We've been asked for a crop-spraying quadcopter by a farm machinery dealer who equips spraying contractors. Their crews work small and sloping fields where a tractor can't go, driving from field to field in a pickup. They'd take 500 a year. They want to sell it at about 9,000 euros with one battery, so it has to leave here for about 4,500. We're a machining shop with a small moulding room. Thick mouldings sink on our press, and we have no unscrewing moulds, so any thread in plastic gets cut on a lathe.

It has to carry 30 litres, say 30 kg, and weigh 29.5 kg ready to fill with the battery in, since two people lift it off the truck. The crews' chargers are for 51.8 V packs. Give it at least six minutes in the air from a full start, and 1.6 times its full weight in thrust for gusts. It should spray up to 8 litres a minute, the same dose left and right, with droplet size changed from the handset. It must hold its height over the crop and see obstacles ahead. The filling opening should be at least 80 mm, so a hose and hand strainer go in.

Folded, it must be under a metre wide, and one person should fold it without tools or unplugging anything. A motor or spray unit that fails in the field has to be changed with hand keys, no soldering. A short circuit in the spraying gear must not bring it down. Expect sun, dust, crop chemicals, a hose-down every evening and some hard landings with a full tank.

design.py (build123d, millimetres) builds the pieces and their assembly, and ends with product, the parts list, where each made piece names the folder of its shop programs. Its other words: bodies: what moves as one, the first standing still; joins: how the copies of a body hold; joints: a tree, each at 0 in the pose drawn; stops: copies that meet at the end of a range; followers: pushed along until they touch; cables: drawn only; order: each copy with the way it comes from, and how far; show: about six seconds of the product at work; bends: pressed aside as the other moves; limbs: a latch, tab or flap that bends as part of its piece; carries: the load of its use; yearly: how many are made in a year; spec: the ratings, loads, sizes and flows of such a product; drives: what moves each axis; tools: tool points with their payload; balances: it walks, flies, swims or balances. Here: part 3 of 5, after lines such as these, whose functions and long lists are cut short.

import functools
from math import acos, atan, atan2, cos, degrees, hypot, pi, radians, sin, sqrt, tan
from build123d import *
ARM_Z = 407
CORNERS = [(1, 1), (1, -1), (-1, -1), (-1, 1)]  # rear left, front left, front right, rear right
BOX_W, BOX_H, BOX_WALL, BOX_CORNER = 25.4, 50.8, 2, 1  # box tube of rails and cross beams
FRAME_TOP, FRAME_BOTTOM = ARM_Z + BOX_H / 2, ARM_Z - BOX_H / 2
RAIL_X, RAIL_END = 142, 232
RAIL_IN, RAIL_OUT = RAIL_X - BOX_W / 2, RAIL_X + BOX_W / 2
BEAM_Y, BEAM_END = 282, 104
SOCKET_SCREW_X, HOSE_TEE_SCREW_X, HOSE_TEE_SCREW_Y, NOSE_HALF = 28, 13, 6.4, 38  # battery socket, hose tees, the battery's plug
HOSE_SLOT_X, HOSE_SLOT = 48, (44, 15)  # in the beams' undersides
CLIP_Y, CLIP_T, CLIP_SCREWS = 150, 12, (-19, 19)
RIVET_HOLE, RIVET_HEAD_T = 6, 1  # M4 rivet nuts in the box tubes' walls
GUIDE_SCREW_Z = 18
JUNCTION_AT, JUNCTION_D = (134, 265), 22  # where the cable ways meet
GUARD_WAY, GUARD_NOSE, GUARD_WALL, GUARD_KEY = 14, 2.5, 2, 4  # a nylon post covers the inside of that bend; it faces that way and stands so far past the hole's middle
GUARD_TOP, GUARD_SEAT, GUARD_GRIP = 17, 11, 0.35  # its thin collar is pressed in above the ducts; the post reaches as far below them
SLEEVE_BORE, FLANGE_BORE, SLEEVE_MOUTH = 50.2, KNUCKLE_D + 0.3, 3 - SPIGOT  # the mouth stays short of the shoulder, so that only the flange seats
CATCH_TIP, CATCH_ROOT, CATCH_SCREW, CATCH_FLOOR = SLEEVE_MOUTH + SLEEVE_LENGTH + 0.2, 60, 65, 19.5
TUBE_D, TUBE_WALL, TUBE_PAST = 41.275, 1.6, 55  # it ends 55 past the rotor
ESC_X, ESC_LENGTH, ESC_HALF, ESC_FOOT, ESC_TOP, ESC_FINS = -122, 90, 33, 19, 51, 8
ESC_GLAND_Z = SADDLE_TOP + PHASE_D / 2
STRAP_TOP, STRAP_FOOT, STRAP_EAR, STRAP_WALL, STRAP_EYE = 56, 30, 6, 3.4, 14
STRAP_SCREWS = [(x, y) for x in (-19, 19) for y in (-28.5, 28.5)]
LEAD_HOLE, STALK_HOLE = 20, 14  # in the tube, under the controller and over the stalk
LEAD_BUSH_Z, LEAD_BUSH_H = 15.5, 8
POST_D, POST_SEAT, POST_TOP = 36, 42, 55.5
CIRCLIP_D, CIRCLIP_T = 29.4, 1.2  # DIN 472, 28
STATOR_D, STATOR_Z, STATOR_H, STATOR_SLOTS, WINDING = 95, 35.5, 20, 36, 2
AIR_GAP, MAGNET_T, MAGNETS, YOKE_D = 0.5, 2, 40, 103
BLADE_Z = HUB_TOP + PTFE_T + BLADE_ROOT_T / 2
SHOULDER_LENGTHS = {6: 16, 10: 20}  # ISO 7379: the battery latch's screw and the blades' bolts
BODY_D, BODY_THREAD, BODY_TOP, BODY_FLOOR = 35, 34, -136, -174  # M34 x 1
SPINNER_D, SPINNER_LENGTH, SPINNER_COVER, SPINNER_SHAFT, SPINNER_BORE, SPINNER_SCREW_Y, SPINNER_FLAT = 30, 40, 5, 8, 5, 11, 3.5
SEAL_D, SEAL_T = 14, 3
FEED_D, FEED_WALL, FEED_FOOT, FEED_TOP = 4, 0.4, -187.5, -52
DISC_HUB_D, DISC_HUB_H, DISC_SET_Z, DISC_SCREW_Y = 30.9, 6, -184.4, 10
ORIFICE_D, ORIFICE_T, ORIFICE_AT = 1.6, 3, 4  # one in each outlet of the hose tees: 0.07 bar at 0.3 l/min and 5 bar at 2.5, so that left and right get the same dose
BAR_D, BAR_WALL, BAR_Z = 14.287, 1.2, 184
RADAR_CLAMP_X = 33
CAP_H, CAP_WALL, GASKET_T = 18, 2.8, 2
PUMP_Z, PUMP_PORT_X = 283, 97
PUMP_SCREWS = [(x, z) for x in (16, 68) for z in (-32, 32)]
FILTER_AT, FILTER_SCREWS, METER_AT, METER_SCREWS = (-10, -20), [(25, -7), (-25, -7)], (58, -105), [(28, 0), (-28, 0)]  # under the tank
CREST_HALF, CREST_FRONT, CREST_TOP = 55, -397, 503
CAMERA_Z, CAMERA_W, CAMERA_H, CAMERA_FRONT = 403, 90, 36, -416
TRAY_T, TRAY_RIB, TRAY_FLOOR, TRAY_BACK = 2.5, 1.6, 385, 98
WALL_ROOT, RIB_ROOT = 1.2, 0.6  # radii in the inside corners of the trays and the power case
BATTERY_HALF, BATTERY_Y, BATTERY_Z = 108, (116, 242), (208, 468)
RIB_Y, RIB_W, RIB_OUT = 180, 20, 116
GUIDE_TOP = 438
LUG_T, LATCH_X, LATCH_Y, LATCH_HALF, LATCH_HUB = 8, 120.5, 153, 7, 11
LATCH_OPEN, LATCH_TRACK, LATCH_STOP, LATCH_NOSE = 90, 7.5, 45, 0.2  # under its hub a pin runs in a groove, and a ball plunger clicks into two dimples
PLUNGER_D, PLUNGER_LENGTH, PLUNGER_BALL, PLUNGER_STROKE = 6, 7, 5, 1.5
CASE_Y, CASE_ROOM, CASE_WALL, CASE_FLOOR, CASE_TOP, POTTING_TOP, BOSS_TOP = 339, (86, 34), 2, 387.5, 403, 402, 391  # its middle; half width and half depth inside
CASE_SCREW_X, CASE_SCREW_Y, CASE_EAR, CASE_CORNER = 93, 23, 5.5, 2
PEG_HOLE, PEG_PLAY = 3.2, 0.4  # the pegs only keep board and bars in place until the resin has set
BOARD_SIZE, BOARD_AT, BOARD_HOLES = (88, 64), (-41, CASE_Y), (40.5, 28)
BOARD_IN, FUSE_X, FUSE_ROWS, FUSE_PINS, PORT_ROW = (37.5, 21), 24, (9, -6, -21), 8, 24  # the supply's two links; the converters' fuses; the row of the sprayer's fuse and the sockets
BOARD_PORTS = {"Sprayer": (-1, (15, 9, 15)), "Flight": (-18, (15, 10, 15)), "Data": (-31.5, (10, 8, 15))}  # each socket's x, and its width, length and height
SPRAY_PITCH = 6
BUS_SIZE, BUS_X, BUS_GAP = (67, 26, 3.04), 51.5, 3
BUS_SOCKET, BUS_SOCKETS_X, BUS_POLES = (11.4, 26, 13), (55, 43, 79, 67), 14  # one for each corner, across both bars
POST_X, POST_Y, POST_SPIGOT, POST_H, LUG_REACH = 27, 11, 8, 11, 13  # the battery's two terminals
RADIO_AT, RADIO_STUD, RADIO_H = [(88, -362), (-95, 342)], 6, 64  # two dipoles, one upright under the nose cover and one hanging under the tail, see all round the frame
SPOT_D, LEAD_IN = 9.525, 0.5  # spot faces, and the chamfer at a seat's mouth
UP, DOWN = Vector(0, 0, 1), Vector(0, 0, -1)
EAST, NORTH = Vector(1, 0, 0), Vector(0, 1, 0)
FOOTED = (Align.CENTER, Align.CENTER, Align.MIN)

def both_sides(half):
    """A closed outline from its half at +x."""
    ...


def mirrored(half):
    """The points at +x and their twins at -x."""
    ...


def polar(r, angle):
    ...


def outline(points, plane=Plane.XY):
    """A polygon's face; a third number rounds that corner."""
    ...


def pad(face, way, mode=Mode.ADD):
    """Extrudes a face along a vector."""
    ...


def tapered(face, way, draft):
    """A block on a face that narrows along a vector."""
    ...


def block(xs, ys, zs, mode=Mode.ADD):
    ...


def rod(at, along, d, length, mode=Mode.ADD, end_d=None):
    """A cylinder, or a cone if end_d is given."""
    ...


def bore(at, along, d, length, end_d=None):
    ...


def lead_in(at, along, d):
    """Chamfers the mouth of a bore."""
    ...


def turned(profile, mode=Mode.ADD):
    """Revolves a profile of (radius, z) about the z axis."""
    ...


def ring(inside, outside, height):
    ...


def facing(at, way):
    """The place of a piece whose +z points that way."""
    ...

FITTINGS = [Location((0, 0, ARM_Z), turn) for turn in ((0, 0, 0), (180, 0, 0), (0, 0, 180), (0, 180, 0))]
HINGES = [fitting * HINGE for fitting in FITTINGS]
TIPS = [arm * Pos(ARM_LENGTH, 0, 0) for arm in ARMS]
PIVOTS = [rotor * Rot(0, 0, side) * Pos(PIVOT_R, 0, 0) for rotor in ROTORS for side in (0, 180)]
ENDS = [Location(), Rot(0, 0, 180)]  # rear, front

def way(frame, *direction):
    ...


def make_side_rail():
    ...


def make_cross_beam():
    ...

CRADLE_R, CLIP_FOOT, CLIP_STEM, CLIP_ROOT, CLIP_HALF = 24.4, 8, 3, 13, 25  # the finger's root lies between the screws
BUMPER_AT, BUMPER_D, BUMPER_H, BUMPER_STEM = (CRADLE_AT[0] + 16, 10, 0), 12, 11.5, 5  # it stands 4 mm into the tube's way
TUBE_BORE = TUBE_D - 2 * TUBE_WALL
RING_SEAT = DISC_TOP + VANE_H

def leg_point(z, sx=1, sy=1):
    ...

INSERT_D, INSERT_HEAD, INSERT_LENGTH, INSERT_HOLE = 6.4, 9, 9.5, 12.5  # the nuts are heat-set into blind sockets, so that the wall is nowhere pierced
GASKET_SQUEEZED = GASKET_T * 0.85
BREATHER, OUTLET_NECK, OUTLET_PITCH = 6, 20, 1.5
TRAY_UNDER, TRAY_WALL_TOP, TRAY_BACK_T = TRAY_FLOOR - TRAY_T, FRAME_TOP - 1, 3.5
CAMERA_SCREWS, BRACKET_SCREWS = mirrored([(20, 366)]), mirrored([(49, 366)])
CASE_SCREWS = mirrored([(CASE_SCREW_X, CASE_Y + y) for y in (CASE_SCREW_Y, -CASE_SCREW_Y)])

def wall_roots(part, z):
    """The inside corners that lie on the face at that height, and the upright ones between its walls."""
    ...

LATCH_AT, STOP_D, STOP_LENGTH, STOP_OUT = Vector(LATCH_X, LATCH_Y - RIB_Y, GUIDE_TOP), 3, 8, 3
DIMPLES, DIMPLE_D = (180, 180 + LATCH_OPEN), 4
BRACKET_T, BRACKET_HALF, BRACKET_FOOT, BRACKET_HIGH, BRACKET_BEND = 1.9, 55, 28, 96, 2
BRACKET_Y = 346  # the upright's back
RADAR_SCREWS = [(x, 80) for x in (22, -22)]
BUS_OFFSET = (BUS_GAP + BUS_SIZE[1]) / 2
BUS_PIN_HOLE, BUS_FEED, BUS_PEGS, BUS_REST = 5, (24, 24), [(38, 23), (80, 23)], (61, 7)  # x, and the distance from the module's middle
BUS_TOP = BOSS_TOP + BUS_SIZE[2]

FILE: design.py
def make_bus_bar():
    """The minus bar; turned over, it is the plus bar. A terminal, the board's link and one pin of each arm's socket are soldered into its holes."""
    length, width, thick = BUS_SIZE
    holes = [(POST_X, POST_Y, POST_SPIGOT + 0.1), (*BUS_FEED, 3.2), *((x, y, PEG_HOLE) for x, y in BUS_PEGS), *((x, BUS_POLES / 2, BUS_PIN_HOLE) for x in BUS_SOCKETS_X)]
    with BuildPart() as part:
        with BuildSketch():
            RectangleRounded(length, width, 3)
            for x, y, d in holes:
                with Locations((x - BUS_X, y - BUS_OFFSET)):
                    Circle(d / 2, mode=Mode.SUBTRACT)
        extrude(amount=thick)
    return part.part


BOARD_T, BOARD_PIN_HOLE = 1.6, 2.4
BOARD_TOP = BOSS_TOP + BOARD_T
FUSE_SPOTS = [(FUSE_X, y) for y in (PORT_ROW, *FUSE_ROWS)]  # the sprayer's, then the converters'


def make_power_board():
    with BuildPart() as part:
        with BuildSketch():
            Rectangle(*BOARD_SIZE)
            with GridLocations(2 * BOARD_HOLES[0], 2 * BOARD_HOLES[1], 2, 2):
                Circle(PEG_HOLE / 2, mode=Mode.SUBTRACT)
            with Locations(BOARD_IN, (BOARD_IN[0], -BOARD_IN[1])):
                Circle(1.5, mode=Mode.SUBTRACT)
            for spots, pitch in ((FUSE_SPOTS, FUSE_PINS), ([(BOARD_PORTS["Sprayer"][0], PORT_ROW)], SPRAY_PITCH)):
                with Locations(*spots), GridLocations(pitch, 0, 2, 1):
                    Circle(BOARD_PIN_HOLE / 2, mode=Mode.SUBTRACT)
        extrude(amount=BOARD_T)
    return part.part


CASE_PEGS = [*((BOARD_AT[0] + x, CASE_Y + s * BOARD_HOLES[1], BOARD_T) for x in (BOARD_HOLES[0], -BOARD_HOLES[0]) for s in (1, -1)),
             *((x, CASE_Y + s * y, BUS_SIZE[2]) for x, y in BUS_PEGS for s in (1, -1)), *((BUS_REST[0], CASE_Y + s * BUS_REST[1], 0) for s in (1, -1))]  # x, y, length


def case_room(top):
    """What is free inside the case, up to that height."""
    half, deep = CASE_ROOM
    room = tapered(outline(both_sides([(half, CASE_Y + y, CASE_CORNER) for y in (-deep, deep)]), Plane.XY.offset(CASE_FLOOR)), UP * (top - CASE_FLOOR), -0.6)
    with BuildPart() as part:
        add(room)
        fillet(part.edges().group_by(Axis.Z)[0], WALL_ROOT)
        for x, y, _ in CASE_PEGS:
            bore((x, y, CASE_FLOOR), UP, PEG_HOLE + 1.4, BOSS_TOP - CASE_FLOOR, PEG_HOLE + 1.2)
        fillet([edge for wire in part.faces().sort_by(Axis.Z)[0].inner_wires() for edge in wire.edges()], RIB_ROOT)
        for x, y, length in CASE_PEGS:
            if length:
                bore((x, y, BOSS_TOP), UP, PEG_HOLE - PEG_PLAY, length, PEG_HOLE - PEG_PLAY - 0.1)
    return part.part


def make_power_case():
    """A tub with four ears; nothing pierces its floor or its walls."""
    half, deep = (size + CASE_WALL for size in CASE_ROOM)
    tub, room = tapered(outline(both_sides([(half, CASE_Y + y, CASE_CORNER + CASE_WALL) for y in (-deep, deep)]), Plane.XY.offset(TRAY_FLOOR)), UP * (CASE_TOP - TRAY_FLOOR), 0.6), case_room(CASE_TOP)
    with BuildPart() as part:
        add(tub)
        with BuildSketch(Plane.XY.offset(TRAY_FLOOR)):
            with Locations((0, CASE_Y + CASE_SCREW_Y), (0, CASE_Y - CASE_SCREW_Y)):
                SlotCenterToCenter(2 * CASE_SCREW_X, 2 * CASE_EAR)
            with Locations(*CASE_SCREWS):
                Circle(2.25, mode=Mode.SUBTRACT)
        extrude(amount=CASE_FLOOR - TRAY_FLOOR)
        fillet(wall_roots(part, CASE_FLOOR), WALL_ROOT)
        add(room, mode=Mode.SUBTRACT)
    return part.part


# ================================================================ standard parts
HEADS = {2.5: (4.5, 2), 3: (5.5, 2.5), 4: (7, 3), 5: (8.5, 4), 6: (10, 5)}  # ISO 4762: head, key
BUTTONS = {2.5: (4.7, 1.3, 1.5), 3: (5.7, 1.65, 2), 5: (9.5, 2.75, 3), 6: (10.5, 3.3, 4)}  # ISO 7380: head, height, key
NUTS = {3: (5.5, 4), 4: (7, 5)}  # ISO 10511: across flats, height


def hexagon(across, z0, z1, mode=Mode.ADD):
    pad(outline([polar(across / sqrt(3), 60 * k) for k in range(6)], Plane.XY.offset(z0)), UP * (z1 - z0), mode)


@functools.cache
def cap_screw(d, length):
    head, key = HEADS[d]
    with BuildPart() as part:
        turned([(0, -length), (0.38 * d, -length), (d / 2, 0.12 * d - length), (d / 2, 0), (head / 2, 0), (head / 2, 0.9 * d), (head / 2 - 0.1 * d, d), (0, d)])
        hexagon(key, 0.45 * d, d, Mode.SUBTRACT)
    return part.part


@functools.cache
def button_screw(d, length):
    head, high, key = BUTTONS[d]
    with BuildPart() as part:
        turned([(0, -length), (0.38 * d, -length), (d / 2, 0.12 * d - length), (d / 2, 0), (head / 2, 0), (head / 2, 0.15 * high), (0.42 * head, 0.5 * high), (0.24 * head, high), (0, high)])
        hexagon(key, 0.3 * high, high, Mode.SUBTRACT)
    return part.part


@functools.cache
def tapping_screw(d, length):
    head, high = 1.9 * d, 0.83 * d
    with BuildPart() as part:
        turned([(0, -length), (0.1 * d, -length), (d / 2, 0.8 * d - length), (d / 2, 0), (head / 2, 0), (head / 2, 0.58 * high), (0.33 * head, high), (0, high)])
        for x, y in ((0.5, 0.12), (0.12, 0.5)):
            block((-x * d, x * d), (-y * d, y * d), (0.45 * high, high), Mode.SUBTRACT)
    return part.part


@functools.cache
def lock_nut(d):
    across, high = NUTS[d]
    with BuildPart() as part:
        hexagon(across, 0, 0.64 * high)
        rod((0, 0, 0), UP, across - 0.4, high)
        bore((0, 0, 0), UP, d, high)
    return part.part


def set_screw(d, length):
    """ISO 4026; its point is at z = -length."""
    with BuildPart() as part:
        turned([(0, -length), (0.38 * d, -length), (d / 2, 0.12 * d - length), (d / 2, 0), (0, 0)])
        hexagon(d / 2, -0.6 * d, 0, Mode.SUBTRACT)
    return part.part


SHOULDER_SCREWS = {6: (5, 9.5, 10, 4.5, 3), 10: (8, 13, 16, 7, 5)}  # ISO 7379: thread, its length, head, its height, key


def shoulder_screw(d):
    thread, length, head, high, key = SHOULDER_SCREWS[d]
    with BuildPart() as part:
        rod((0, 0, 0), UP, head, high)
        rod((0, 0, 0), DOWN, d - 0.03, SHOULDER_LENGTHS[d])
        rod((0, 0, 0), DOWN, thread, SHOULDER_LENGTHS[d] + length)
        hexagon(key, high / 2, high, Mode.SUBTRACT)
    return part.part


RIVET_HEAD, RIVET_THREAD = 9, (3.5, 8)  # M4; the thread runs from and to


def make_frame_nut():
    """A rivet nut as set, with its neck folded to a collar behind the wall."""
    (start, end), r, body = RIVET_THREAD, 2, RIVET_HOLE / 2
    with BuildPart() as part:
        turned([(r + 0.3, RIVET_HEAD_T), (RIVET_HEAD / 2, RIVET_HEAD_T), (RIVET_HEAD / 2, 0), (body, 0), (body, -BOX_WALL), (1.35 * body, -BOX_WALL), (1.35 * body, -BOX_WALL - 1.2),
                (body, -BOX_WALL - 1.2), (body, -end), (r, -end), (r, -start), (r + 0.3, -start)])
    return part.part


def make_tank_nut():
    """Drawn at the root of its knurl, whose crests melt 0.35 into the socket's wall."""
    with BuildPart() as part:
        rod((0, 0, 0), DOWN, INSERT_D + 0.05, INSERT_LENGTH)
        rod((0, 0, 0), UP, INSERT_HEAD, RIVET_HEAD_T)
        bore((0, 0, RIVET_HEAD_T), DOWN, 5, RIVET_HEAD_T + INSERT_LENGTH)
    return part.part


def make_bumper():
    """Its head stands on z = 0, and its barb snaps in behind the finger."""
    r, stem, grip = BUMPER_D / 2, BUMPER_STEM / 2, BUMPER_AT[1] - CLIP_STEM
    with BuildPart() as part:
        turned([(0, BUMPER_H), (r, BUMPER_H, r - 1), (r, 0), (stem, 0), (stem, -grip), (stem + 0.8, -grip), (stem - 0.5, -grip - 3), (0, -grip - 3)])
    return part.part


def make_plunger():
    """The body of a smooth ball plunger; its nose is at z = 0."""
    r, room = PLUNGER_D / 2, PLUNGER_BALL / 2 + 0.03
    with BuildPart() as part:
        turned([(0, -PLUNGER_LENGTH), (r - 0.4, -PLUNGER_LENGTH), (r, 0.6 - PLUNGER_LENGTH), (r, 0), (room, 0), (room, 0.8 - PLUNGER_LENGTH), (0, 0.8 - PLUNGER_LENGTH)])
    return part.part


def make_plunger_ball():
    """Its top is at z = 0."""
    with BuildPart() as part:
        with Locations((0, 0, -PLUNGER_BALL / 2)):
            Sphere(PLUNGER_BALL / 2)
    return part.part


def cable_bush(inside, outside, length):
    """A nylon liner with rounded mouths."""
    edge = 0.35 * (outside - inside)
    with BuildPart() as part:
        turned([(inside / 2, 0, edge), (outside / 2, 0), (outside / 2, length), (inside / 2, length, edge)])
    return part.part

def dowel(d, length):
    with BuildPart() as part:
        Cylinder(d / 2, length, align=FOOTED)
        chamfer(part.edges().filter_by(GeomType.CIRCLE), d / 10)
    return part.part


def make_circlip():
    with BuildPart() as part:
        add(ring(24.6, CIRCLIP_D, CIRCLIP_T))
        block((0, CIRCLIP_D), (-2.5, 2.5), (0, CIRCLIP_T), Mode.SUBTRACT)
    return part.part


# ================================================================ bought units
def make_stator():
    """36 wound teeth on a laminated ring."""
    with BuildPart() as part:
        with BuildSketch(Plane.XY.offset(STATOR_Z)):
            Circle(STATOR_D / 2)
            Circle(POST_D / 2, mode=Mode.SUBTRACT)
            with PolarLocations(STATOR_D / 2, STATOR_SLOTS, 5):
                Rectangle(5, 1.6, mode=Mode.SUBTRACT)
        extrude(amount=STATOR_H)
        with BuildSketch(Plane.XY.offset(STATOR_Z - WINDING)):
            with PolarLocations(37.5, STATOR_SLOTS):
                Rectangle(14, 4.8)
        extrude(amount=STATOR_H + 2 * WINDING)
    return part.part


def make_magnet_ring():
    inner = STATOR_D / 2 + AIR_GAP
    with BuildPart() as part:
        with BuildSketch(Plane.XY.offset(STATOR_Z)):
            Circle(YOKE_D / 2 - 0.03)
            Circle(inner, mode=Mode.SUBTRACT)
            with PolarLocations(inner, MAGNETS):
                Rectangle(2 * MAGNET_T, 1.2, mode=Mode.SUBTRACT)
        extrude(amount=STATOR_H)
    return part.part


ESC_BODY, ESC_COVER, ESC_LEADS = 27, 4, (-11, 0, 11)
# The arm's loom stays in the frame: its plugs pass the tube's holes and the hinge's liners, so that controller, motor, atomizer and arm come off by themselves
ESC_PLUG_D, ESC_PLUG_FOOT, ESC_PLUG_SEAT, ESC_PLUG_NOSE = 17, 8, LEAD_BUSH_Z + LEAD_BUSH_H + 0.2, (13, 13)
MOTOR_PLUG, MOTOR_HOOD, MOTOR_LATCH_Z = (32, 10, 10), (18, 13, 48), 42  # its nose: width, height, length; its hood: half width, length, top
BARB, LATCH_T, LATCH_W = 0.5, 1.2, 5  # every plug's latch


def keyed_outline(width, length, plane=Plane.XY, play=0):
    """A plug's nose with two corners cut off, so that it goes in one way only."""
    x, y, cut = width / 2 + play, length / 2 + play, min(width, length) / 4
    return outline(both_sides([(x, -y), (x, y - cut), (x - cut, y)]), plane)


def motor_plug_face():
    return Plane((ESC_LENGTH / 2, 0, ESC_GLAND_Z), x_dir=NORTH, z_dir=EAST)


def make_motor_plug():
    """Its ribbed hood takes the motor's three leads; a tongue in the hood's channel latches in the controller."""
    (width, high, length), (half, reach, top), face, tongue = MOTOR_PLUG, MOTOR_HOOD, ESC_LENGTH / 2, MOTOR_LATCH_Z
    with BuildPart() as part:
        pad(keyed_outline(width, high, motor_plug_face()), -EAST * length)
        for start, thick, inset in ((0, reach, 1), (0, 3, 0), (reach - 4, 3, 0)):
            pad(outline(both_sides([(half - inset, ESC_GLAND_Z - high / 2 - 2 + inset, 2), (half - inset, top - inset, 4)]), Plane.YZ.offset(face + start)), EAST * thick)
        block((face, face + reach), (-7, 7), (tongue - 3, top), Mode.SUBTRACT)
        side = [(face + 10, tongue - 3), (face + 10, tongue + LATCH_T), (face - 5, tongue + LATCH_T), (face - 5, tongue + LATCH_T + BARB + 0.1), (face - 7, tongue + LATCH_T - 0.2),
                (face - 7, tongue), (face + 8.5, tongue), (face + 8.5, tongue - 3)]
        pad(outline(side, Plane.XZ.offset(LATCH_W / 2)), NORTH * LATCH_W)
    return part.part


def make_controller_plug():
    """Supply and signal; it stands through the tube's bush, and a finger cut free from its side latches in the controller."""
    d, length = ESC_PLUG_NOSE
    nose, r, top = keyed_nose((0, 0, ESC_PLUG_SEAT), UP, d, length), d / 2, ESC_PLUG_SEAT + length
    with BuildPart() as part:
        turned([(0, ESC_PLUG_FOOT), (ESC_PLUG_D / 2 - 1, ESC_PLUG_FOOT), (ESC_PLUG_D / 2, ESC_PLUG_FOOT + 1), (ESC_PLUG_D / 2, ESC_PLUG_SEAT), (0, ESC_PLUG_SEAT)])
        add(nose)
        block((-d, 2.2 - r), (-2.4, 2.4), (ESC_PLUG_SEAT, top), Mode.SUBTRACT)
        side = [(1.2 - r, ESC_PLUG_SEAT), (0.2 - r, ESC_PLUG_SEAT), (0.2 - r, top - 2.5), (-r - BARB, top - 2.5), (0.4 - r, top), (1.2 - r, top)]
        pad(outline(side, Plane.XZ.offset(1.5)), NORTH * 3)
    return part.part


def make_speed_controller():
    """A potted box with cooling fins between two screwed end covers; the motor plugs into its +x end, and the arm's loom into a pocket over the tube."""
    (width, high, length), (d, deep) = MOTOR_PLUG, ESC_PLUG_NOSE
    supply, tongue = keyed_nose((0, 0, ESC_PLUG_SEAT), UP, d, deep + 0.2, 0.05), MOTOR_LATCH_Z + LATCH_T + 0.1
    half = ESC_LENGTH / 2
    with BuildPart() as part:
        pad(outline(both_sides([(ESC_BODY, ESC_FOOT, 3), (ESC_BODY, ESC_TOP, 7)]), Plane.YZ.offset(-half)), EAST * ESC_LENGTH)
        block((-STRAP_TOP / 2, STRAP_TOP / 2), (-ESC_HALF, ESC_HALF), (ESC_FOOT, ESC_FOOT + 10))
        for k in range(ESC_FINS):
            y = (k - (ESC_FINS - 1) / 2) * 5
            block((6 - half, half - 6), (y - 1.4, y + 1.4), (ESC_TOP - 5, ESC_TOP), Mode.SUBTRACT)
        for s in (1, -1):
            cover = outline(both_sides([(ESC_BODY + 1, ESC_FOOT, 3), (ESC_BODY + 1, ESC_TOP + 1.5, 8)]), Plane.YZ.offset(s * half))
            pad(cover, EAST * -s * ESC_COVER)
            for y, z in mirrored([(ESC_BODY - 5, ESC_FOOT + 6), (ESC_BODY - 5, ESC_TOP - 6)]):
                rod((s * half, y, z), EAST * s, 5.5, 1.6, end_d=4.2)
        bore((0, 0, 0), UP, LEAD_HOLE + 0.4, ESC_PLUG_SEAT)
        add(supply, mode=Mode.SUBTRACT)
        block((-d / 2 - 1, 0), (-2, 2), (ESC_PLUG_SEAT + deep - 2.6, ESC_PLUG_SEAT + deep + 0.2), Mode.SUBTRACT)
        pad(keyed_outline(width, high, motor_plug_face(), 0.05), -EAST * (length + 0.2), Mode.SUBTRACT)
        for start, top in ((half, tongue), (half - 4.9, tongue + 1)):
            block((half - 8, start), (-LATCH_W / 2 - 0.5, LATCH_W / 2 + 0.5), (tongue - 2.4, top), Mode.SUBTRACT)
        bore((-half, 0, 0), EAST, TUBE_D, ESC_LENGTH)
        for x, y in STRAP_SCREWS:
            bore((x, y, ESC_FOOT), UP, 4, 9)
    return part.part


SPINNER_TOP = BODY_FLOOR + SPINNER_LENGTH


def make_disc_motor():
    """Its end cover holds the driver and takes the feed tube."""
    with BuildPart() as part:
        rod((0, 0, BODY_FLOOR), UP, SPINNER_D, SPINNER_LENGTH)
        bore((0, 0, BODY_FLOOR), UP, SPINNER_SHAFT + 0.05, SPINNER_LENGTH - SPINNER_COVER)
        bore((0, 0, SPINNER_TOP), DOWN, FEED_D + 0.1, SPINNER_COVER)
        for y in (SPINNER_SCREW_Y, -SPINNER_SCREW_Y):
            bore((0, y, BODY_FLOOR), UP, 2.5, 5)
    return part.part


def make_disc_motor_shaft():
    """Hollow, with two flats; the land below them keeps the hub from sliding off."""
    with BuildPart() as part:
        rod((0, 0, RING_SEAT), UP, SPINNER_SHAFT, SPINNER_TOP - SPINNER_COVER - 0.05 - RING_SEAT)
        bore((0, 0, RING_SEAT), UP, SPINNER_BORE, SPINNER_TOP - RING_SEAT)
        for s in (1, -1):
            block((s * SPINNER_FLAT, s * SPINNER_SHAFT), (-SPINNER_SHAFT, SPINNER_SHAFT), (DISC_SET_Z - 1.6, DISC_SET_Z + 1.6), Mode.SUBTRACT)
    return part.part


DISC_PLUG_D, DISC_PLUG_Y, DISC_PLUG_ENDS, DISC_PLUG_NOSE = 8, 12.5, (-6, 24, 40), (5.6, 12)  # the atomizer's plug lies behind the tube's cap


def keyed_nose(at, along, d, length, play=0):
    """A plug's round nose with a flat, or its hole."""
    with BuildPart() as part:
        with BuildSketch(Plane(at, z_dir=along)):
            Circle(d / 2 + play)
            with Locations((0.4 * d + play, 0)):
                Rectangle(d, d, align=(Align.MIN, Align.CENTER), mode=Mode.SUBTRACT)
        extrude(amount=length)
    return part.part


def make_disc_socket():
    start, face, _ = DISC_PLUG_ENDS
    hollow = keyed_nose((face, DISC_PLUG_Y, 0), -EAST, *DISC_PLUG_NOSE, 0.03)
    with BuildPart() as part:
        rod((start, DISC_PLUG_Y, 0), EAST, DISC_PLUG_D, face - start)
        add(hollow, mode=Mode.SUBTRACT)
    return part.part


def make_disc_plug():
    _, face, end = DISC_PLUG_ENDS
    nose = keyed_nose((face, DISC_PLUG_Y, 0), -EAST, *DISC_PLUG_NOSE)
    with BuildPart() as part:
        rod((face, DISC_PLUG_Y, 0), EAST, DISC_PLUG_D, end - face, end_d=DISC_PLUG_D - 2)
        add(nose)
    return part.part


def make_lead_clip():
    """Sticks in the arm's tube and holds the atomizer's socket."""
    start, length = DISC_PLUG_ENDS[1] - 14, 12
    with BuildPart() as part:
        rod((start, DISC_PLUG_Y, 0), EAST, DISC_PLUG_D + 2.4, length)
        block((start, start + length), (DISC_PLUG_Y + 3, TUBE_D), (-6, 6))
        rod((start, 0, 0), EAST, TUBE_BORE, length, Mode.INTERSECT)
        bore((start, DISC_PLUG_Y, 0), EAST, DISC_PLUG_D - 0.05, length)
        block((start, start + length), (0, DISC_PLUG_Y), (-3, 3), Mode.SUBTRACT)
    return part.part


VALVE_TOP = FEED_TOP + 24  # its barb stands out of the stalk, where fingers push the hose on


def make_drip_valve():
    with BuildPart() as part:
        turned([(FEED_D / 2 - 0.045, FEED_TOP - 7), (3.5, FEED_TOP - 7), (3.5, VALVE_TOP - 8), (2.2, VALVE_TOP - 8), (2.2, VALVE_TOP), (1.5, VALVE_TOP), (1.5, FEED_TOP), (FEED_D / 2 - 0.045, FEED_TOP)])
    return part.part


PUMP_AXIS, PUMP_PORT = 48, 38  # from the tank's wall; from the pump's axis
OUTLET_D, SUCTION_D, DELIVERY_D, PUSH_FIT = 12, 10, 8, 14  # hoses, and how deep they go into their push-fit ports


def make_pump(inlet):
    """Bracket, motor, crank case and valve head; z points away from the tank. The head fits either way round: inlet is the side of y on which it sucks."""
    with BuildPart() as part:
        pad(outline([(3, -40, 4), (84, -40, 4), (84, 40, 4), (3, 40, 4)], Plane.XY.offset(1)), UP * 6)
        for x in (26, 52):
            block((x, x + 6), (-20, 20), (7, PUMP_AXIS))
        rod((2, 0, PUMP_AXIS), EAST, 50, 50)
        for angle in range(0, 360, 45):
            y, z = polar(24.5, angle + 22.5)
            rod((6, y, PUMP_AXIS + z), EAST, 4, 46)
        pad(outline(both_sides([(27, PUMP_AXIS - 27, 8), (27, PUMP_AXIS + 27, 8)]), Plane.YZ.offset(52)), EAST * 36)
        rod((88, 0, PUMP_AXIS), EAST, 47, 19)
        rod((107, 0, PUMP_AXIS), EAST, 35, 19, end_d=30)
        for side, hose in ((inlet, SUCTION_D), (-inlet, DELIVERY_D)):
            rod((PUMP_PORT_X, 0, PUMP_AXIS), NORTH * side, hose + 4, PUMP_PORT)
            bore((PUMP_PORT_X, side * PUMP_PORT, PUMP_AXIS), NORTH * -side, hose, PUSH_FIT)
            bore((PUMP_PORT_X, 0, PUMP_AXIS), NORTH * side, hose - 2, PUMP_PORT)
        bore((10, 0, PUMP_AXIS), EAST, 30, 68)
        bore((0, 0, PUMP_AXIS), EAST, 8.05, 83)
        for x, y in PUMP_SCREWS:
            bore((x, y, 1), UP, 5.5, 6)
    return part.part


def make_pump_rotor():
    """Magnet rotor, shaft and the eccentric that works the diaphragm."""
    with BuildPart() as part:
        rod((2, 0, PUMP_AXIS), EAST, 8, 80.95)
        rod((12, 0, PUMP_AXIS), EAST, 29, 32)
        rod((62, 2, PUMP_AXIS), EAST, 22, 10)
    return part.part


CAP_FACE = GASKET_SQUEEZED + CAP_WALL
VALVE_SEAT, VALVE_END, VALVE_H, VALVE_REACH, VALVE_PLUG, VALVE_WAY = CAP_FACE + GASKET_SQUEEZED, -12, 17, 36, 22, 9
VALVE_AXIS, VALVE_FOOT, VALVE_SHUT, VALVE_DRAIN, VALVE_TRACK = VALVE_SEAT + VALVE_H / 2, VALVE_SEAT + VALVE_H, 90, 180, 14.5


def make_outlet_valve():
    """A three-way cock in the outlet cap, z pointing down: it feeds the filter at -x, shuts, or drains the tank by the barb at +x."""
    with BuildPart() as part:
        turned([(0, VALVE_FOOT), (18, VALVE_FOOT), (18, VALVE_SEAT), (OUTLET_NECK / 2, VALVE_SEAT), (OUTLET_NECK / 2, VALVE_END), (0, VALVE_END)])
        rod((0, 0, VALVE_AXIS), -EAST, OUTLET_D + 4.6, VALVE_REACH)
        rod((0, 0, VALVE_AXIS), EAST, OUTLET_D, VALVE_REACH - 6)
        rod((VALVE_REACH - 6, 0, VALVE_AXIS), EAST, OUTLET_D + 1.2, 6, end_d=OUTLET_D - 0.6)
        bore((-VALVE_REACH, 0, VALVE_AXIS), EAST, OUTLET_D, PUSH_FIT)
        bore((-VALVE_REACH, 0, VALVE_AXIS), EAST, VALVE_WAY, 2 * VALVE_REACH)
        bore((0, 0, VALVE_END), UP, VALVE_WAY + 3, VALVE_AXIS - VALVE_END)
        bore((0, 0, VALVE_SEAT + 1), UP, VALVE_PLUG + 0.06, VALVE_H)
        bore((0, 0, VALVE_SEAT + 1), UP, VALVE_PLUG + 2.06, 1.55)
        with BuildSketch(Plane.XY.offset(VALVE_FOOT)):  # the lever's pin stops at this groove's ends
            with BuildLine() as track:
                CenterArc((0, 0), VALVE_TRACK, 180, VALVE_DRAIN)
            SlotArc(track.edge(), 3.06)
        extrude(amount=-2, mode=Mode.SUBTRACT)
    return part.part


def make_valve_lever():
    """The cock's plug, with its angled way, and the lever that points to the open port."""
    with BuildPart() as part:
        rod((0, 0, VALVE_SEAT + 1.02), UP, VALVE_PLUG, VALVE_H)
        rod((0, 0, VALVE_SEAT + 1.02), UP, VALVE_PLUG + 2, 1.5)
        with BuildSketch(Plane.XY.offset(VALVE_FOOT + 0.3)):
            Circle(VALVE_PLUG / 2 + 1)
            SlotCenterPoint((-14, 0), (0, 0), 10)
        extrude(amount=3)
        rod((-VALVE_TRACK, 0, VALVE_FOOT - 1.7), UP, 3, 2)
        bore((0, 0, VALVE_SEAT), UP, VALVE_WAY + 1, VALVE_AXIS + VALVE_WAY / 2 + 0.3 - VALVE_SEAT)
        bore((0, 0, VALVE_AXIS), -EAST, VALVE_WAY, VALVE_PLUG)
    return part.part


OUTLET_NUT_H = 8


def make_outlet_nut():
    """Draws the cock onto its gasket, from inside the cap."""
    with BuildPart() as part:
        hexagon(26, GASKET_SQUEEZED - OUTLET_NUT_H, GASKET_SQUEEZED)
        bore((0, 0, GASKET_SQUEEZED), DOWN, OUTLET_NECK, OUTLET_NUT_H)
    return part.part


FOOT_TOP = RIVET_HEAD_T + 4  # the feet of filter and meter stand on their nuts' heads
FILTER_AXIS, FILTER_PORT, FILTER_FACE, BOWL_THREAD, BOWL_END = 26, (32, 7), -12, (30, 9), -62  # z; x and y of the ports; y of the mouth; M30 x 1.5 and its length; y of the bowl's end
BOWL_SEAT, STRAINER_SEAT = FILTER_FACE - GASKET_SQUEEZED, (14, -1)


def unit_foot(screws, ys):
    half = screws[0][0] + 7
    pad(outline(both_sides([(half, y, 4) for y in ys]), Plane.XY.offset(RIVET_HEAD_T)), UP * (FOOT_TOP - RIVET_HEAD_T))
    for x, y in screws:
        bore((x, y, 0), UP, 5.5, FOOT_TOP)


def make_filter_head():
    """The liquid comes in at -x, passes from the bowl inward through the strainer, and leaves at +x. Its hoses stay on when the bowl is unscrewed."""
    (x, y), z, (seat, floor) = FILTER_PORT, FILTER_AXIS, STRAINER_SEAT
    with BuildPart() as part:
        unit_foot(FILTER_SCREWS, (FILTER_FACE - 1, y + 4))
        block((-10, 10), (FILTER_FACE + 2, y + 2), (FOOT_TOP, z))
        rod((0, FILTER_FACE, z), NORTH, 38, y + 9 - FILTER_FACE)
        rod((-x, y, z), EAST, OUTLET_D + 4.6, 2 * x)
        bore((0, FILTER_FACE, z), NORTH, BOWL_THREAD[0], floor - FILTER_FACE)
        rod((0, floor, z), -NORTH, seat, 7)
        bore((0, FILTER_FACE, z), NORTH, VALVE_WAY + 1, y + 5 - FILTER_FACE)
        for s, length in ((1, x), (-1, x - 7)):
            bore((s * x, y, z), EAST * -s, OUTLET_D, PUSH_FIT)
            bore((s * x, y, z), EAST * -s, VALVE_WAY, length)
        block((-13, -9), (floor, y), (z - 6, z + 6), Mode.SUBTRACT)
    return part.part


def make_filter_bowl():
    d, length = BOWL_THREAD
    with BuildPart() as part:
        rod((0, BOWL_SEAT, FILTER_AXIS), NORTH, d, length + GASKET_SQUEEZED)
        rod((0, BOWL_SEAT, FILTER_AXIS), -NORTH, d + 6, 4)
        rod((0, BOWL_SEAT, FILTER_AXIS), -NORTH, d + 1, BOWL_SEAT - BOWL_END)
        for angle in range(0, 360, 45):
            x, z = polar(d / 2 + 1, angle)
            rod((x, BOWL_SEAT - 2, FILTER_AXIS + z), -NORTH, 3, 30)
        bore((0, BOWL_END + 2, FILTER_AXIS), NORTH, d - 4, -BOWL_END)
    return part.part


def make_strainer():
    """A cartridge between the head's spigot and the bowl's end."""
    seat, floor = STRAINER_SEAT
    with BuildPart() as part:
        rod((0, floor, FILTER_AXIS), -NORTH, seat + 3, floor - BOWL_END - 2)
        bore((0, floor, FILTER_AXIS), -NORTH, seat + 0.05, floor - BOWL_END - 3)
        for y in (-18, -29, -40, -51):
            bore((-seat, y, FILTER_AXIS), EAST, 9, 2 * seat)
            bore((0, y, FILTER_AXIS - seat), UP, 9, 2 * seat)
    return part.part


METER_OUT = (11, 40, 15)


def make_flow_meter():
    """Its inlet points to the rear, and its two outlets forward."""
    x, y, z = METER_OUT
    with BuildPart() as part:
        unit_foot(METER_SCREWS, (-9, 9))
        turned([(0, FOOT_TOP), (22, FOOT_TOP), (22, FOOT_TOP + 20, 5), (0, FOOT_TOP + 20)])
        rod((0, 0, z), -NORTH, OUTLET_D + 4.6, y)
        for s in (1, -1):
            rod((s * x, 10, z), NORTH, 16, y - 10)
            bore((s * x, y, z), -NORTH, SUCTION_D, PUSH_FIT)
            bore((s * x, 0, z), NORTH, SUCTION_D - 2.4, y - PUSH_FIT)
        bore((0, -y, z), NORTH, OUTLET_D, PUSH_FIT)
        bore((0, 0, z), -NORTH, VALVE_WAY, y)
        bore((0, 0, z - 5), UP, 32, 10)
    return part.part


def make_vent_valve():
    """A rubber duckbill that lets air into the tank and no liquid out; z = 0 is the inside of the cap."""
    with BuildPart() as part:
        turned([(1.5, CAP_WALL + 1), (5, CAP_WALL + 1, 0.6), (5, CAP_WALL), (BREATHER / 2 + 0.2, CAP_WALL), (BREATHER / 2 + 0.2, 0), (4, 0), (2, -9), (1.5, -9)])
    return part.part


HOSE_TEE = (-5, -11, 20, 22)  # its axis beside and under the beam's bottom, its half length, its inlet's reach


def make_hose_tee():
    y, z, half, reach = HOSE_TEE
    with BuildPart() as part:
        block((-half, half), (-BOX_W / 2 + 1, BOX_W / 2), (-3, 0))
        block((-6, 6), (y - 3, y + 3), (z, 0))
        rod((-half, y, z), EAST, 12.6, 2 * half)
        rod((0, y, z), NORTH, 12.4, reach)
        bore((-half, y, z), EAST, 6, 2 * half)
        bore((0, y, z), NORTH, 6, reach)
        bore((0, y + reach, z), -NORTH, 8, 13)
        for x in (HOSE_TEE_SCREW_X, -HOSE_TEE_SCREW_X):
            bore((x, HOSE_TEE_SCREW_Y, 0), DOWN, 4.5, 3)
            bore((x, HOSE_TEE_SCREW_Y, 0), DOWN, SPOT_D, RIVET_HEAD_T)
    return part.part


def make_orifice():
    """An insert with a thin, sharp-edged plate at its inlet."""
    with BuildPart() as part:
        add(ring(ORIFICE_D, 6.05, ORIFICE_T))
        bore((0, 0, 0.5), UP, 4, ORIFICE_T)
    return part.part


SOCKET_BLOCK, SOCKET_FOOT, SOCKET_LEAD = (21.5, 11, 25), 3, 2  # half width, half depth, height; its foot; the chamfer that finds the plug
POLES, CONTACT_HALF, CONTACT_H, BLADES_AT = (12, -12), 7, 13, (-3.5, 3.5)  # plus and minus; each takes two of the battery's blades
DATA_PINS, DATA_PIN_D, DATA_HALF, DATA_D, DATA_Z = (-4, 0, 4), 1.5, 2.5, 3, 14  # between them, the CAN link by which the pack reports its cells, current and temperature
MAIN_D, MAIN_Z = 8.5, 17  # its two 6 AWG leads
MOUNT_D, MOUNT_WAIST, MOUNT_LIP, MOUNT_SLEEVE, MOUNT_HAT = 12, 9, 1.5, 6, 0.8  # it floats on two rubber mounts
MOUNT_H = SOCKET_FOOT + 2 * MOUNT_LIP
SOCKET_Z = FRAME_TOP + RIVET_HEAD_T + MOUNT_LIP


def make_socket_contact():
    high = SOCKET_BLOCK[2]
    with BuildPart() as part:
        block((-CONTACT_HALF, CONTACT_HALF), (-CONTACT_HALF, CONTACT_HALF), (high - CONTACT_H, high))
        for x in BLADES_AT:
            block((x - 1, x + 1), (-6.3, 6.3), (high - 10, high), Mode.SUBTRACT)
    return part.part


def make_data_contact():
    """An insert with three contacts: CAN high, ground, CAN low."""
    high = SOCKET_BLOCK[2]
    with BuildPart() as part:
        block((-DATA_HALF, DATA_HALF), (-CONTACT_HALF, CONTACT_HALF), (high - CONTACT_H, high))
        for y in DATA_PINS:
            bore((0, y, high), DOWN, DATA_PIN_D + 0.05, 8)
            lead_in((0, y, high), DOWN, DATA_PIN_D + 0.05)
    return part.part


def make_battery_socket():
    half, deep, high = SOCKET_BLOCK
    with BuildPart() as part:
        block((-half, half), (-deep, deep), (0, high))
        chamfer(part.edges().group_by(Axis.Z)[-1], SOCKET_LEAD)
        block((-SOCKET_SCREW_X - 8, SOCKET_SCREW_X + 8), (-deep, deep), (0, SOCKET_FOOT))
        for x in POLES:
            block((x - CONTACT_HALF, x + CONTACT_HALF), (-CONTACT_HALF, CONTACT_HALF), (high - CONTACT_H, high), Mode.SUBTRACT)
            bore((x, 0, MAIN_Z), NORTH, MAIN_D, deep)
        block((-DATA_HALF, DATA_HALF), (-CONTACT_HALF, CONTACT_HALF), (high - CONTACT_H, high), Mode.SUBTRACT)
        bore((0, 0, DATA_Z), NORTH, DATA_D, deep)
        for x in (SOCKET_SCREW_X, -SOCKET_SCREW_X):
            bore((x, 0, 0), UP, MOUNT_WAIST, SOCKET_FOOT)
    return part.part


def make_socket_mount():
    with BuildPart() as part:
        add(ring(MOUNT_SLEEVE, MOUNT_D, MOUNT_H))
        turned([(MOUNT_WAIST / 2, MOUNT_LIP), (MOUNT_D, MOUNT_LIP), (MOUNT_D, MOUNT_H - MOUNT_LIP), (MOUNT_WAIST / 2, MOUNT_H - MOUNT_LIP)], Mode.SUBTRACT)
    return part.part


def make_mount_sleeve():
    with BuildPart() as part:
        rod((0, 0, 0), UP, MOUNT_SLEEVE, MOUNT_H)
        rod((0, 0, MOUNT_H), UP, MOUNT_D - 1, MOUNT_HAT)
        bore((0, 0, 0), UP, 4.3, MOUNT_H + MOUNT_HAT)
    return part.part


def make_battery():
    """A cased pack with a handle, a pointed guide rib on each side and a plug that reaches over the rear beam. Its weight rests on the guides, never on the socket."""
    (y0, y1), (z0, z1), (half, deep, high) = BATTERY_Y, BATTERY_Z, SOCKET_BLOCK
    top, mouth = SOCKET_Z + high, SOCKET_Z + 11
    with BuildPart() as rib:
        block((-RIB_OUT, RIB_OUT), (RIB_Y - RIB_W / 2, RIB_Y + RIB_W / 2), (z0 + 8, GUIDE_TOP))
        chamfer(rib.edges().group_by(Axis.Z)[0], 6)
    with BuildPart() as part:
        pad(outline(both_sides([(BATTERY_HALF, y0, 10), (BATTERY_HALF, y1, 10)]), Plane.XY.offset(z0)), UP * (z1 - z0))
        chamfer([*part.edges().group_by(Axis.Z)[0], *part.edges().group_by(Axis.Z)[-1]], 5)
        for y in (y0 + 22, y0 + 40, y1 - 40, y1 - 22):
            for s in (1, -1):
                block((s * (BATTERY_HALF - 2), s * BATTERY_HALF), (y - 4, y + 4), (z0 + 24, FRAME_BOTTOM - 10), Mode.SUBTRACT)
        add(rib.part)
        block((-RIB_OUT - 8, RIB_OUT + 8), (RIB_Y - RIB_W / 2 - 2, RIB_Y + RIB_W / 2 + 2), (GUIDE_TOP, GUIDE_TOP + LUG_T))
        block((-NOSE_HALF, NOSE_HALF), (y1 - 10, BEAM_Y + deep), (mouth, z1))
        block((-half - 0.3, half + 0.3), (BEAM_Y - deep - 0.3, BEAM_Y + deep), (mouth, top + 1.5), Mode.SUBTRACT)
        for x in (pole + x for pole in POLES for x in BLADES_AT):
            pad(outline([(x - 1, z1), (x - 1, top - 7.5), (x - 0.3, top - 9), (x + 0.3, top - 9), (x + 1, top - 7.5), (x + 1, z1)], Plane.XZ.offset(6 - BEAM_Y)), NORTH * 12)
        for y in DATA_PINS:
            rod((0, BEAM_Y + y, top - 6), UP, DATA_PIN_D, z1 - top + 6)
        handle = both_sides([(64, z1), (56, z1 + 36, 12)]) + [(-52, z1), (-46, z1 + 26, 6), (46, z1 + 26, 6), (52, z1)]
        pad(outline(handle, Plane.XZ.offset(-RIB_Y - 11)), NORTH * -22)
        for x in range(-80, 81, 20):
            block((x - 4, x + 4), (y1 - 2, y1), (z0 + 24, FRAME_BOTTOM - 10), Mode.SUBTRACT)
    return part.part


PLUG_WALL, PLUG_GRIP, PLUG_ENTRY, CATCH_RIB = 1.4, 11, 10, 2.6  # a socket's wall; a plug's body above it, and its nose; the rib that it latches behind, from the socket's mouth


def keyed_socket(size, pins=()):
    """Stands on z = 0, with its mouth and its latch rib above the resin; pins are (x, y, diameter, length). The contacts inside are not drawn."""
    width, length, high = size
    with BuildPart() as part:
        block((-width / 2, width / 2), (-length / 2, length / 2), (0, high))
        pad(keyed_outline(width - 2 * PLUG_WALL, length - 2 * PLUG_WALL, Plane.XY.offset(high), 0.05), DOWN * (PLUG_ENTRY + 0.2), Mode.SUBTRACT)
        rib = [(length / 2, high - CATCH_RIB), (length / 2 + BARB + 0.2, high - CATCH_RIB), (length / 2, high - 0.6)]
        pad(outline(rib, Plane.YZ.offset(-LATCH_W / 2)), EAST * LATCH_W)
        for x, y, d, deep in pins:
            rod((x, y, 0), DOWN, d, deep)
    return part.part


def keyed_plug(size):
    """In its socket's frame. The latch is at +y, and a finger on its tail lets it go."""
    width, length, high = size
    inner, hook, top = length / 2 + BARB + 0.3, high - CATCH_RIB - 0.05, high + PLUG_GRIP
    with BuildPart() as part:
        block((-width / 2, width / 2), (-length / 2, length / 2), (high, top))
        pad(keyed_outline(width - 2 * PLUG_WALL, length - 2 * PLUG_WALL, Plane.XY.offset(high)), DOWN * PLUG_ENTRY)
        latch = [(length / 2, top), (length / 2, top - 1.5), (inner, top - 1.5), (inner, hook), (length / 2 + 0.2, hook), (inner, hook - 1.4), (inner + LATCH_T, hook - 1.4),
                 (inner + LATCH_T, top + 5), (inner, top + 5), (inner, top)]
        pad(outline(latch, Plane.YZ.offset(-LATCH_W / 2)), EAST * LATCH_W)
    return part.part


def make_bus_socket():
    return keyed_socket(BUS_SOCKET, [(0, s * BUS_POLES / 2, BUS_PIN_HOLE - 0.1, BUS_SIZE[2]) for s in (1, -1)])


def make_lead_plug():
    """Angled: an arm's two supply leads leave it toward -y."""
    return keyed_plug(BUS_SOCKET)


POST_ACROSS, TERMINAL_T, BARREL_D, BARREL_H = 13, 1.8, 9, 16


def make_terminal_post():
    """Its spigot is soldered into a bus bar, and its hexagon, in the resin, takes the screw's torque."""
    with BuildPart() as part:
        hexagon(POST_ACROSS, 0, POST_H)
        rod((0, 0, 0), DOWN, POST_SPIGOT, BUS_SIZE[2])
        bore((0, 0, POST_H), DOWN, 6, POST_H - 1)
    return part.part


def make_battery_lug():
    """A ring lug with its barrel turned up; z = 0 is the post's top."""
    with BuildPart() as part:
        Cylinder(POST_ACROSS / 2, TERMINAL_T, align=FOOTED)
        block((-LUG_REACH, 0), (-BARREL_D / 2 + 0.5, BARREL_D / 2 - 0.5), (0, TERMINAL_T))
        rod((-LUG_REACH, 0, 0), UP, BARREL_D, BARREL_H)
        bore((-LUG_REACH, 0, TERMINAL_T), UP, 6, BARREL_H)
        bore((0, 0, 0), UP, 6.4, TERMINAL_T)
    return part.part


def make_terminal_boot():
    """Slides down the lead, over lug and screw, onto the resin."""
    foot = POTTING_TOP - BUS_TOP - POST_H
    with BuildPart() as part:
        for inset, mode in ((0, Mode.ADD), (1.2, Mode.SUBTRACT)):
            with BuildSketch(Plane.XY.offset(foot)):
                SlotCenterPoint((-LUG_REACH / 2 + 1, 0), (0, 0), 18 - 2 * inset)
            extrude(amount=7.5 - inset - foot, mode=mode)
            rod((-LUG_REACH, 0, 5), UP, BARREL_D + 2.2 - 2 * inset, BARREL_H - 2, mode)
    return part.part


HOLDER_D, HOLDER_H, FUSE_D, FUSE_LENGTH, FUSE_FLOOR, FUSE_THREAD = 14, 32, 6.3, 32, 4, (10, 7)


def make_fuse_holder():
    with BuildPart() as part:
        Cylinder(HOLDER_D / 2, HOLDER_H, align=FOOTED)
        bore((0, 0, FUSE_FLOOR), UP, FUSE_D + 0.3, HOLDER_H)
        bore((0, 0, HOLDER_H), DOWN, FUSE_THREAD[0], FUSE_THREAD[1] + 1)
        for s in (1, -1):
            rod((s * FUSE_PINS / 2, 0, 0), DOWN, BOARD_PIN_HOLE - 0.1, BOARD_T)
    return part.part


def make_fuse_cap():
    top = FUSE_FLOOR + FUSE_LENGTH + 4
    with BuildPart() as part:
        rod((0, 0, HOLDER_H), UP, HOLDER_D - 1, top - HOLDER_H)
        rod((0, 0, HOLDER_H), DOWN, *FUSE_THREAD)
        bore((0, 0, FUSE_FLOOR), UP, FUSE_D + 0.1, FUSE_LENGTH)
        block((-4, 4), (-0.7, 0.7), (top - 1.8, top), Mode.SUBTRACT)
    return part.part


def make_fuse():
    with BuildPart() as part:
        rod((0, 0, FUSE_FLOOR), UP, FUSE_D - 0.5, FUSE_LENGTH)
        for z, along in ((FUSE_FLOOR, UP), (FUSE_FLOOR + FUSE_LENGTH, DOWN)):
            rod((0, 0, z), along, FUSE_D, 6)
    return part.part


FEED_LEAD_D, SPRAY_TRUNK_D, FLIGHT_TRUNK_D = 4.4, 5.3, 5
FEED_ENDS = [((BUS_FEED[0], CASE_Y + s * BUS_FEED[1]), (BOARD_AT[0] + BOARD_IN[0], CASE_Y + s * BOARD_IN[1])) for s in (-1, 1)]  # plus, minus
BOARD = Pos(*BOARD_AT, BOARD_TOP)
HOLDERS = [BOARD * Pos(x, y, 0) for x, y in FUSE_SPOTS]
PORTS = {name: BOARD * Pos(x, PORT_ROW, 0) for name, (x, _) in BOARD_PORTS.items()}
BUS_SOCKETS = [Pos(x, CASE_Y, BUS_TOP) for x in BUS_SOCKETS_X]
POSTS = [Pos(POST_X, CASE_Y + s * POST_Y, BUS_TOP) for s in (-1, 1)]


def make_potting():
    """Resin over bus bars and board; sockets, terminals and fuse holders stand out of it."""
    room = case_room(POTTING_TOP)
    with BuildPart() as part:
        add(room)
        boxes = [((*BOARD_AT, BOSS_TOP), (*BOARD_SIZE, POTTING_TOP - BOSS_TOP - 1.5)), *(((BUS_X, CASE_Y + s * BUS_OFFSET, BOSS_TOP), BUS_SIZE) for s in (1, -1)),
                 *((place.position, BUS_SOCKET) for place in BUS_SOCKETS), *((PORTS[name].position, size) for name, (_, size) in BOARD_PORTS.items())]
        for at, size in boxes:
            with Locations(at):
                Box(*size, align=FOOTED, mode=Mode.SUBTRACT)
        for post in POSTS:
            pad(post * outline([polar(POST_ACROSS / sqrt(3), 60 * k) for k in range(6)]), UP * POST_H, Mode.SUBTRACT)
        for holder in HOLDERS:
            bore(holder.position, UP, HOLDER_D, HOLDER_H)
        for x, y in (end for ends in FEED_ENDS for end in ends):
            bore((x, y, BOARD_TOP), UP, FEED_LEAD_D, POTTING_TOP - BOARD_TOP)
    return part.part


def make_camera():
    """The pilot's camera between two lamps."""
    with BuildPart() as part:
        with BuildSketch(Plane.XZ.offset(-CREST_FRONT - 12)):
            with Locations((0, CAMERA_Z)):
                SlotOverall(CAMERA_W, CAMERA_H)
        extrude(amount=CREST_FRONT + 12 - CAMERA_FRONT)
        fillet(part.edges().group_by(Axis.Y)[0], 7)
        block((-30, 30), (CREST_FRONT + 12, -BRACKET_Y - 6), (TRAY_FLOOR, CAMERA_Z + 14))
        for x, d in ((-26, 15), (0, 18), (26, 15)):
            bore((x, CAMERA_FRONT, CAMERA_Z), NORTH, d, 2, d - 4)
        for x, y in CAMERA_SCREWS:
            bore((x, -y, TRAY_FLOOR), UP, 3, 8)
    return part.part


UNIT_Y, UNIT_H, UNIT_X = -320.5, 17, 70
CONTROLLER, RECEIVER, HUB = (72, 42, 6, 2), (54, 36, 3, 1), (58, 36, 5, 2)  # length, width, sockets in a row, rows


def unit_sockets(length, width, across, rows):
    """One keyed socket for each lead, row by row from the front."""
    return [((k - (across - 1) / 2) * 11, 7.5 + 9 * row - width / 2) for row in range(rows) for k in range(across)]


def cased_unit(sizes):
    """A small sealed unit on z = 0, with its sockets in its top."""
    length, width = sizes[:2]
    with BuildPart() as part:
        pad(outline(both_sides([(length / 2, -width / 2, 4), (length / 2, width / 2, 4)])), UP * UNIT_H)
        chamfer(part.edges().group_by(Axis.Z)[-1], 1.2)
        for x, y in unit_sockets(*sizes):
            block((x - 4.5, x + 4.5), (y - 3, y + 3), (UNIT_H - 5, UNIT_H), Mode.SUBTRACT)
    return part.part


def make_obstacle_radar():
    """Stands in front of its bracket, in the bracket's frame."""
    z = RADAR_SCREWS[0][1]
    with BuildPart() as part:
        pad(outline(both_sides([(32, z - 30, 6), (32, z + 18, 6)]), Plane.XZ.offset(-BRACKET_T)), NORTH * 15)
        for x, _ in RADAR_SCREWS:
            bore((x, BRACKET_T, z), NORTH, 3, 8)
    return part.part


BAR_CLAMP = (12, 14, 16)  # width, drop to the radar, and reach to the screw


def make_terrain_radar():
    """From the front cross bar's axis."""
    width, drop, reach = BAR_CLAMP
    with BuildPart() as part:
        pad(outline(both_sides([(RADAR_CLAMP_X + 8, -26, 4), (RADAR_CLAMP_X + 8, 12, 4)]), Plane.XY.offset(-drop)), DOWN * 7)
        pad(outline(both_sides([(28, -26, 6), (28, 22, 6)]), Plane.XY.offset(-drop)), DOWN * 27)
        chamfer(part.edges().group_by(Axis.Z)[0], 3)
        for x in (RADAR_CLAMP_X, -RADAR_CLAMP_X):
            bore((x, -reach, -drop), DOWN, 4, 7)
    return part.part


def make_bar_clamp():
    width, drop, reach = BAR_CLAMP
    with BuildPart() as part:
        rod((-width / 2, 0, 0), EAST, BAR_D + 9, width)
        block((-width / 2, width / 2), (-reach - 6, 6), (-drop, 4))
        bore((-width / 2, 0, 0), EAST, BAR_D, width)
        block((-width, width), (-reach - 6, 0), (-1.5, 0), Mode.SUBTRACT)
        bore((0, -reach, -drop), UP, 4.5, 2 * drop)
    return part.part


ANTENNA_D, ANTENNA_H = 24, 48


def grommet(hole_d, bore_d, flange_d, wall):
    """Lines a hole in a wall that stands from z = 0 up."""
    with BuildPart() as part:
        turned([(bore_d / 2, -1.4, 0.5), (flange_d / 2, -1.4, 0.6), (flange_d / 2, 0), (hole_d / 2, 0), (hole_d / 2, wall), (flange_d / 2, wall),
                (flange_d / 2, wall + 1.4, 0.6), (bore_d / 2, wall + 1.4, 0.5)])
    return part.part

def make_slot_grommet():
    """Lines a hose slot; the wall stands from z = 0 up."""
    with BuildPart() as part:
        for z, high, more, mode in ((-1.4, BOX_WALL + 2.8, 0, Mode.ADD), (-1.4, 1.4, 4, Mode.ADD), (BOX_WALL, 1.4, 4, Mode.ADD), (-1.4, BOX_WALL + 2.8, -2.4, Mode.SUBTRACT)):
            with BuildSketch(Plane.XY.offset(z)):
                SlotOverall(*(size + more for size in HOSE_SLOT), rotation=90)
            extrude(amount=high, mode=mode)
    return part.part


def make_disc_seal():
    with BuildPart() as part:
        turned([(SPINNER_SHAFT / 2 + 0.4, SEAL_T), (SEAL_D / 2 + 0.04, SEAL_T), (SEAL_D / 2 + 0.04, 0), (SPINNER_SHAFT / 2 + 0.4, 0), (SPINNER_SHAFT / 2 - 0.15, 0.7)])
    return part.part


def make_antenna():
    with BuildPart() as part:
        turned([(0, -7), (2.5, -7), (2.5, 0), (6, 0), (6, 8), (ANTENNA_D / 2, 8), (ANTENNA_D / 2 - 1, ANTENNA_H, 5), (0, ANTENNA_H)])
    return part.part


def make_radio_antenna():
    """A sleeved dipole on a hollow stud; its coax leaves through the stud or by the side of its foot."""
    with BuildPart() as part:
        turned([(0, -7), (RADIO_STUD / 2, -7), (RADIO_STUD / 2, 0), (5, 0), (5, 10), (4.4, 11), (3.8, RADIO_H, 3), (0, RADIO_H)])
    return part.part


def thin_nut(d, across, high):
    with BuildPart() as part:
        hexagon(across, 0, high)
        bore((0, 0, 0), UP, d, high)
    return part.part


# ================================================================ places
def copies(shape, places):
    return [place * shape for place in places]


def at_holes(frames, spots, z, pointing):
    """Places of screws whose heads bear at height z and lie that way from it."""
    return [frame * facing((x, y, z), pointing) for frame in frames for x, y in spots]


def lifted(frames, z):
    return [frame * Pos(0, 0, z) for frame in frames]


RAILS = [Pos(RAIL_X, 0, ARM_Z), Location((-RAIL_X, 0, ARM_Z), (0, 180, 0))]
BEAMS = [end * Location((0, BEAM_Y, ARM_Z), (0, 0, 90)) for end in ENDS]
HOSE_TEES = [end * Pos(0, BEAM_Y, FRAME_BOTTOM) for end in ENDS]
CLIPS = [fitting * Location((RAIL_OUT, CLIP_Y, 0), (90, 0, 0)) for fitting in FITTINGS]
GUIDES = [Pos(0, RIB_Y, 0) * end for end in ENDS]
LATCH = GUIDES[0] * Pos(LATCH_AT)
SLEEVES = [hinge * facing((SLEEVE_MOUTH, 0, 0), EAST) for hinge in HINGES]
CATCHES = [hinge * Plane((CATCH_ROOT, CATCH_FLOOR, 0), x_dir=EAST, z_dir=NORTH).location for hinge in HINGES]
GUARDS = [Plane((sx * JUNCTION_AT[0], sy * JUNCTION_AT[1], ARM_Z + GUARD_TOP), x_dir=way(fitting, *polar(1, GUARD_WAY), 0), z_dir=DOWN).location for (sx, sy), fitting in zip(CORNERS, FITTINGS)]
LATCH_PLUNGER = LATCH * Pos(*polar(LATCH_TRACK, DIMPLES[0]), -LATCH_NOSE)
BALL_OUT = LATCH_NOSE + DIMPLE_D / 2 - (sqrt(2) - 1) * PLUNGER_BALL / 2  # the ball sits in its dimple
BUS_BARS = [Location((BUS_X, CASE_Y - BUS_OFFSET, BUS_TOP), (180, 0, 0)), Pos(BUS_X, CASE_Y + BUS_OFFSET, BOSS_TOP)]  # plus, minus
RADIOS = [facing((*RADIO_AT[0], TRAY_FLOOR), UP), facing((*RADIO_AT[1], TRAY_UNDER), DOWN)]
ESCS = [tip * Pos(ESC_X, 0, 0) for tip in TIPS]
TEES = [Plane(leg_point(BAR_Z, sx, sy), x_dir=EAST * -sx, z_dir=(EAST * -sx).cross(leg_point(1, sx, sy) - leg_point(0, sx, sy))).location for sx, sy in CORNERS]
RADAR = Pos(0, leg_point(BAR_Z, 1, -1).Y, BAR_Z)
BRACKET = ENDS[1] * Pos(0, BRACKET_Y, TRAY_FLOOR)
BLADES = lifted(PIVOTS, BLADE_Z)
CCW, CW = (0, 1, 4, 5), (2, 3, 6, 7)  # rear left and front right turn anticlockwise, seen from above
HERE = [Location()]
CLIP_NUTS = [clip * facing((0, y, 0), EAST) for clip in CLIPS for y in CLIP_SCREWS]
GUIDE_NUTS = [guide * facing((RAIL_IN, 0, ARM_Z + z), -EAST) for guide in GUIDES for z in (GUIDE_SCREW_Z, -GUIDE_SCREW_Z)]
TEE_NUTS = at_holes(HOSE_TEES, mirrored([(HOSE_TEE_SCREW_X, HOSE_TEE_SCREW_Y)]), 0, DOWN)
SOCKET_NUTS = at_holes(HERE, mirrored([(SOCKET_SCREW_X, BEAM_Y)]), FRAME_TOP, UP)

if __name__ == "__main__":
    assembly = Compound(children=[
        *copies(make_side_rail(), RAILS),  # Side rail
        *copies(make_cross_beam(), BEAMS),  # Cross beam
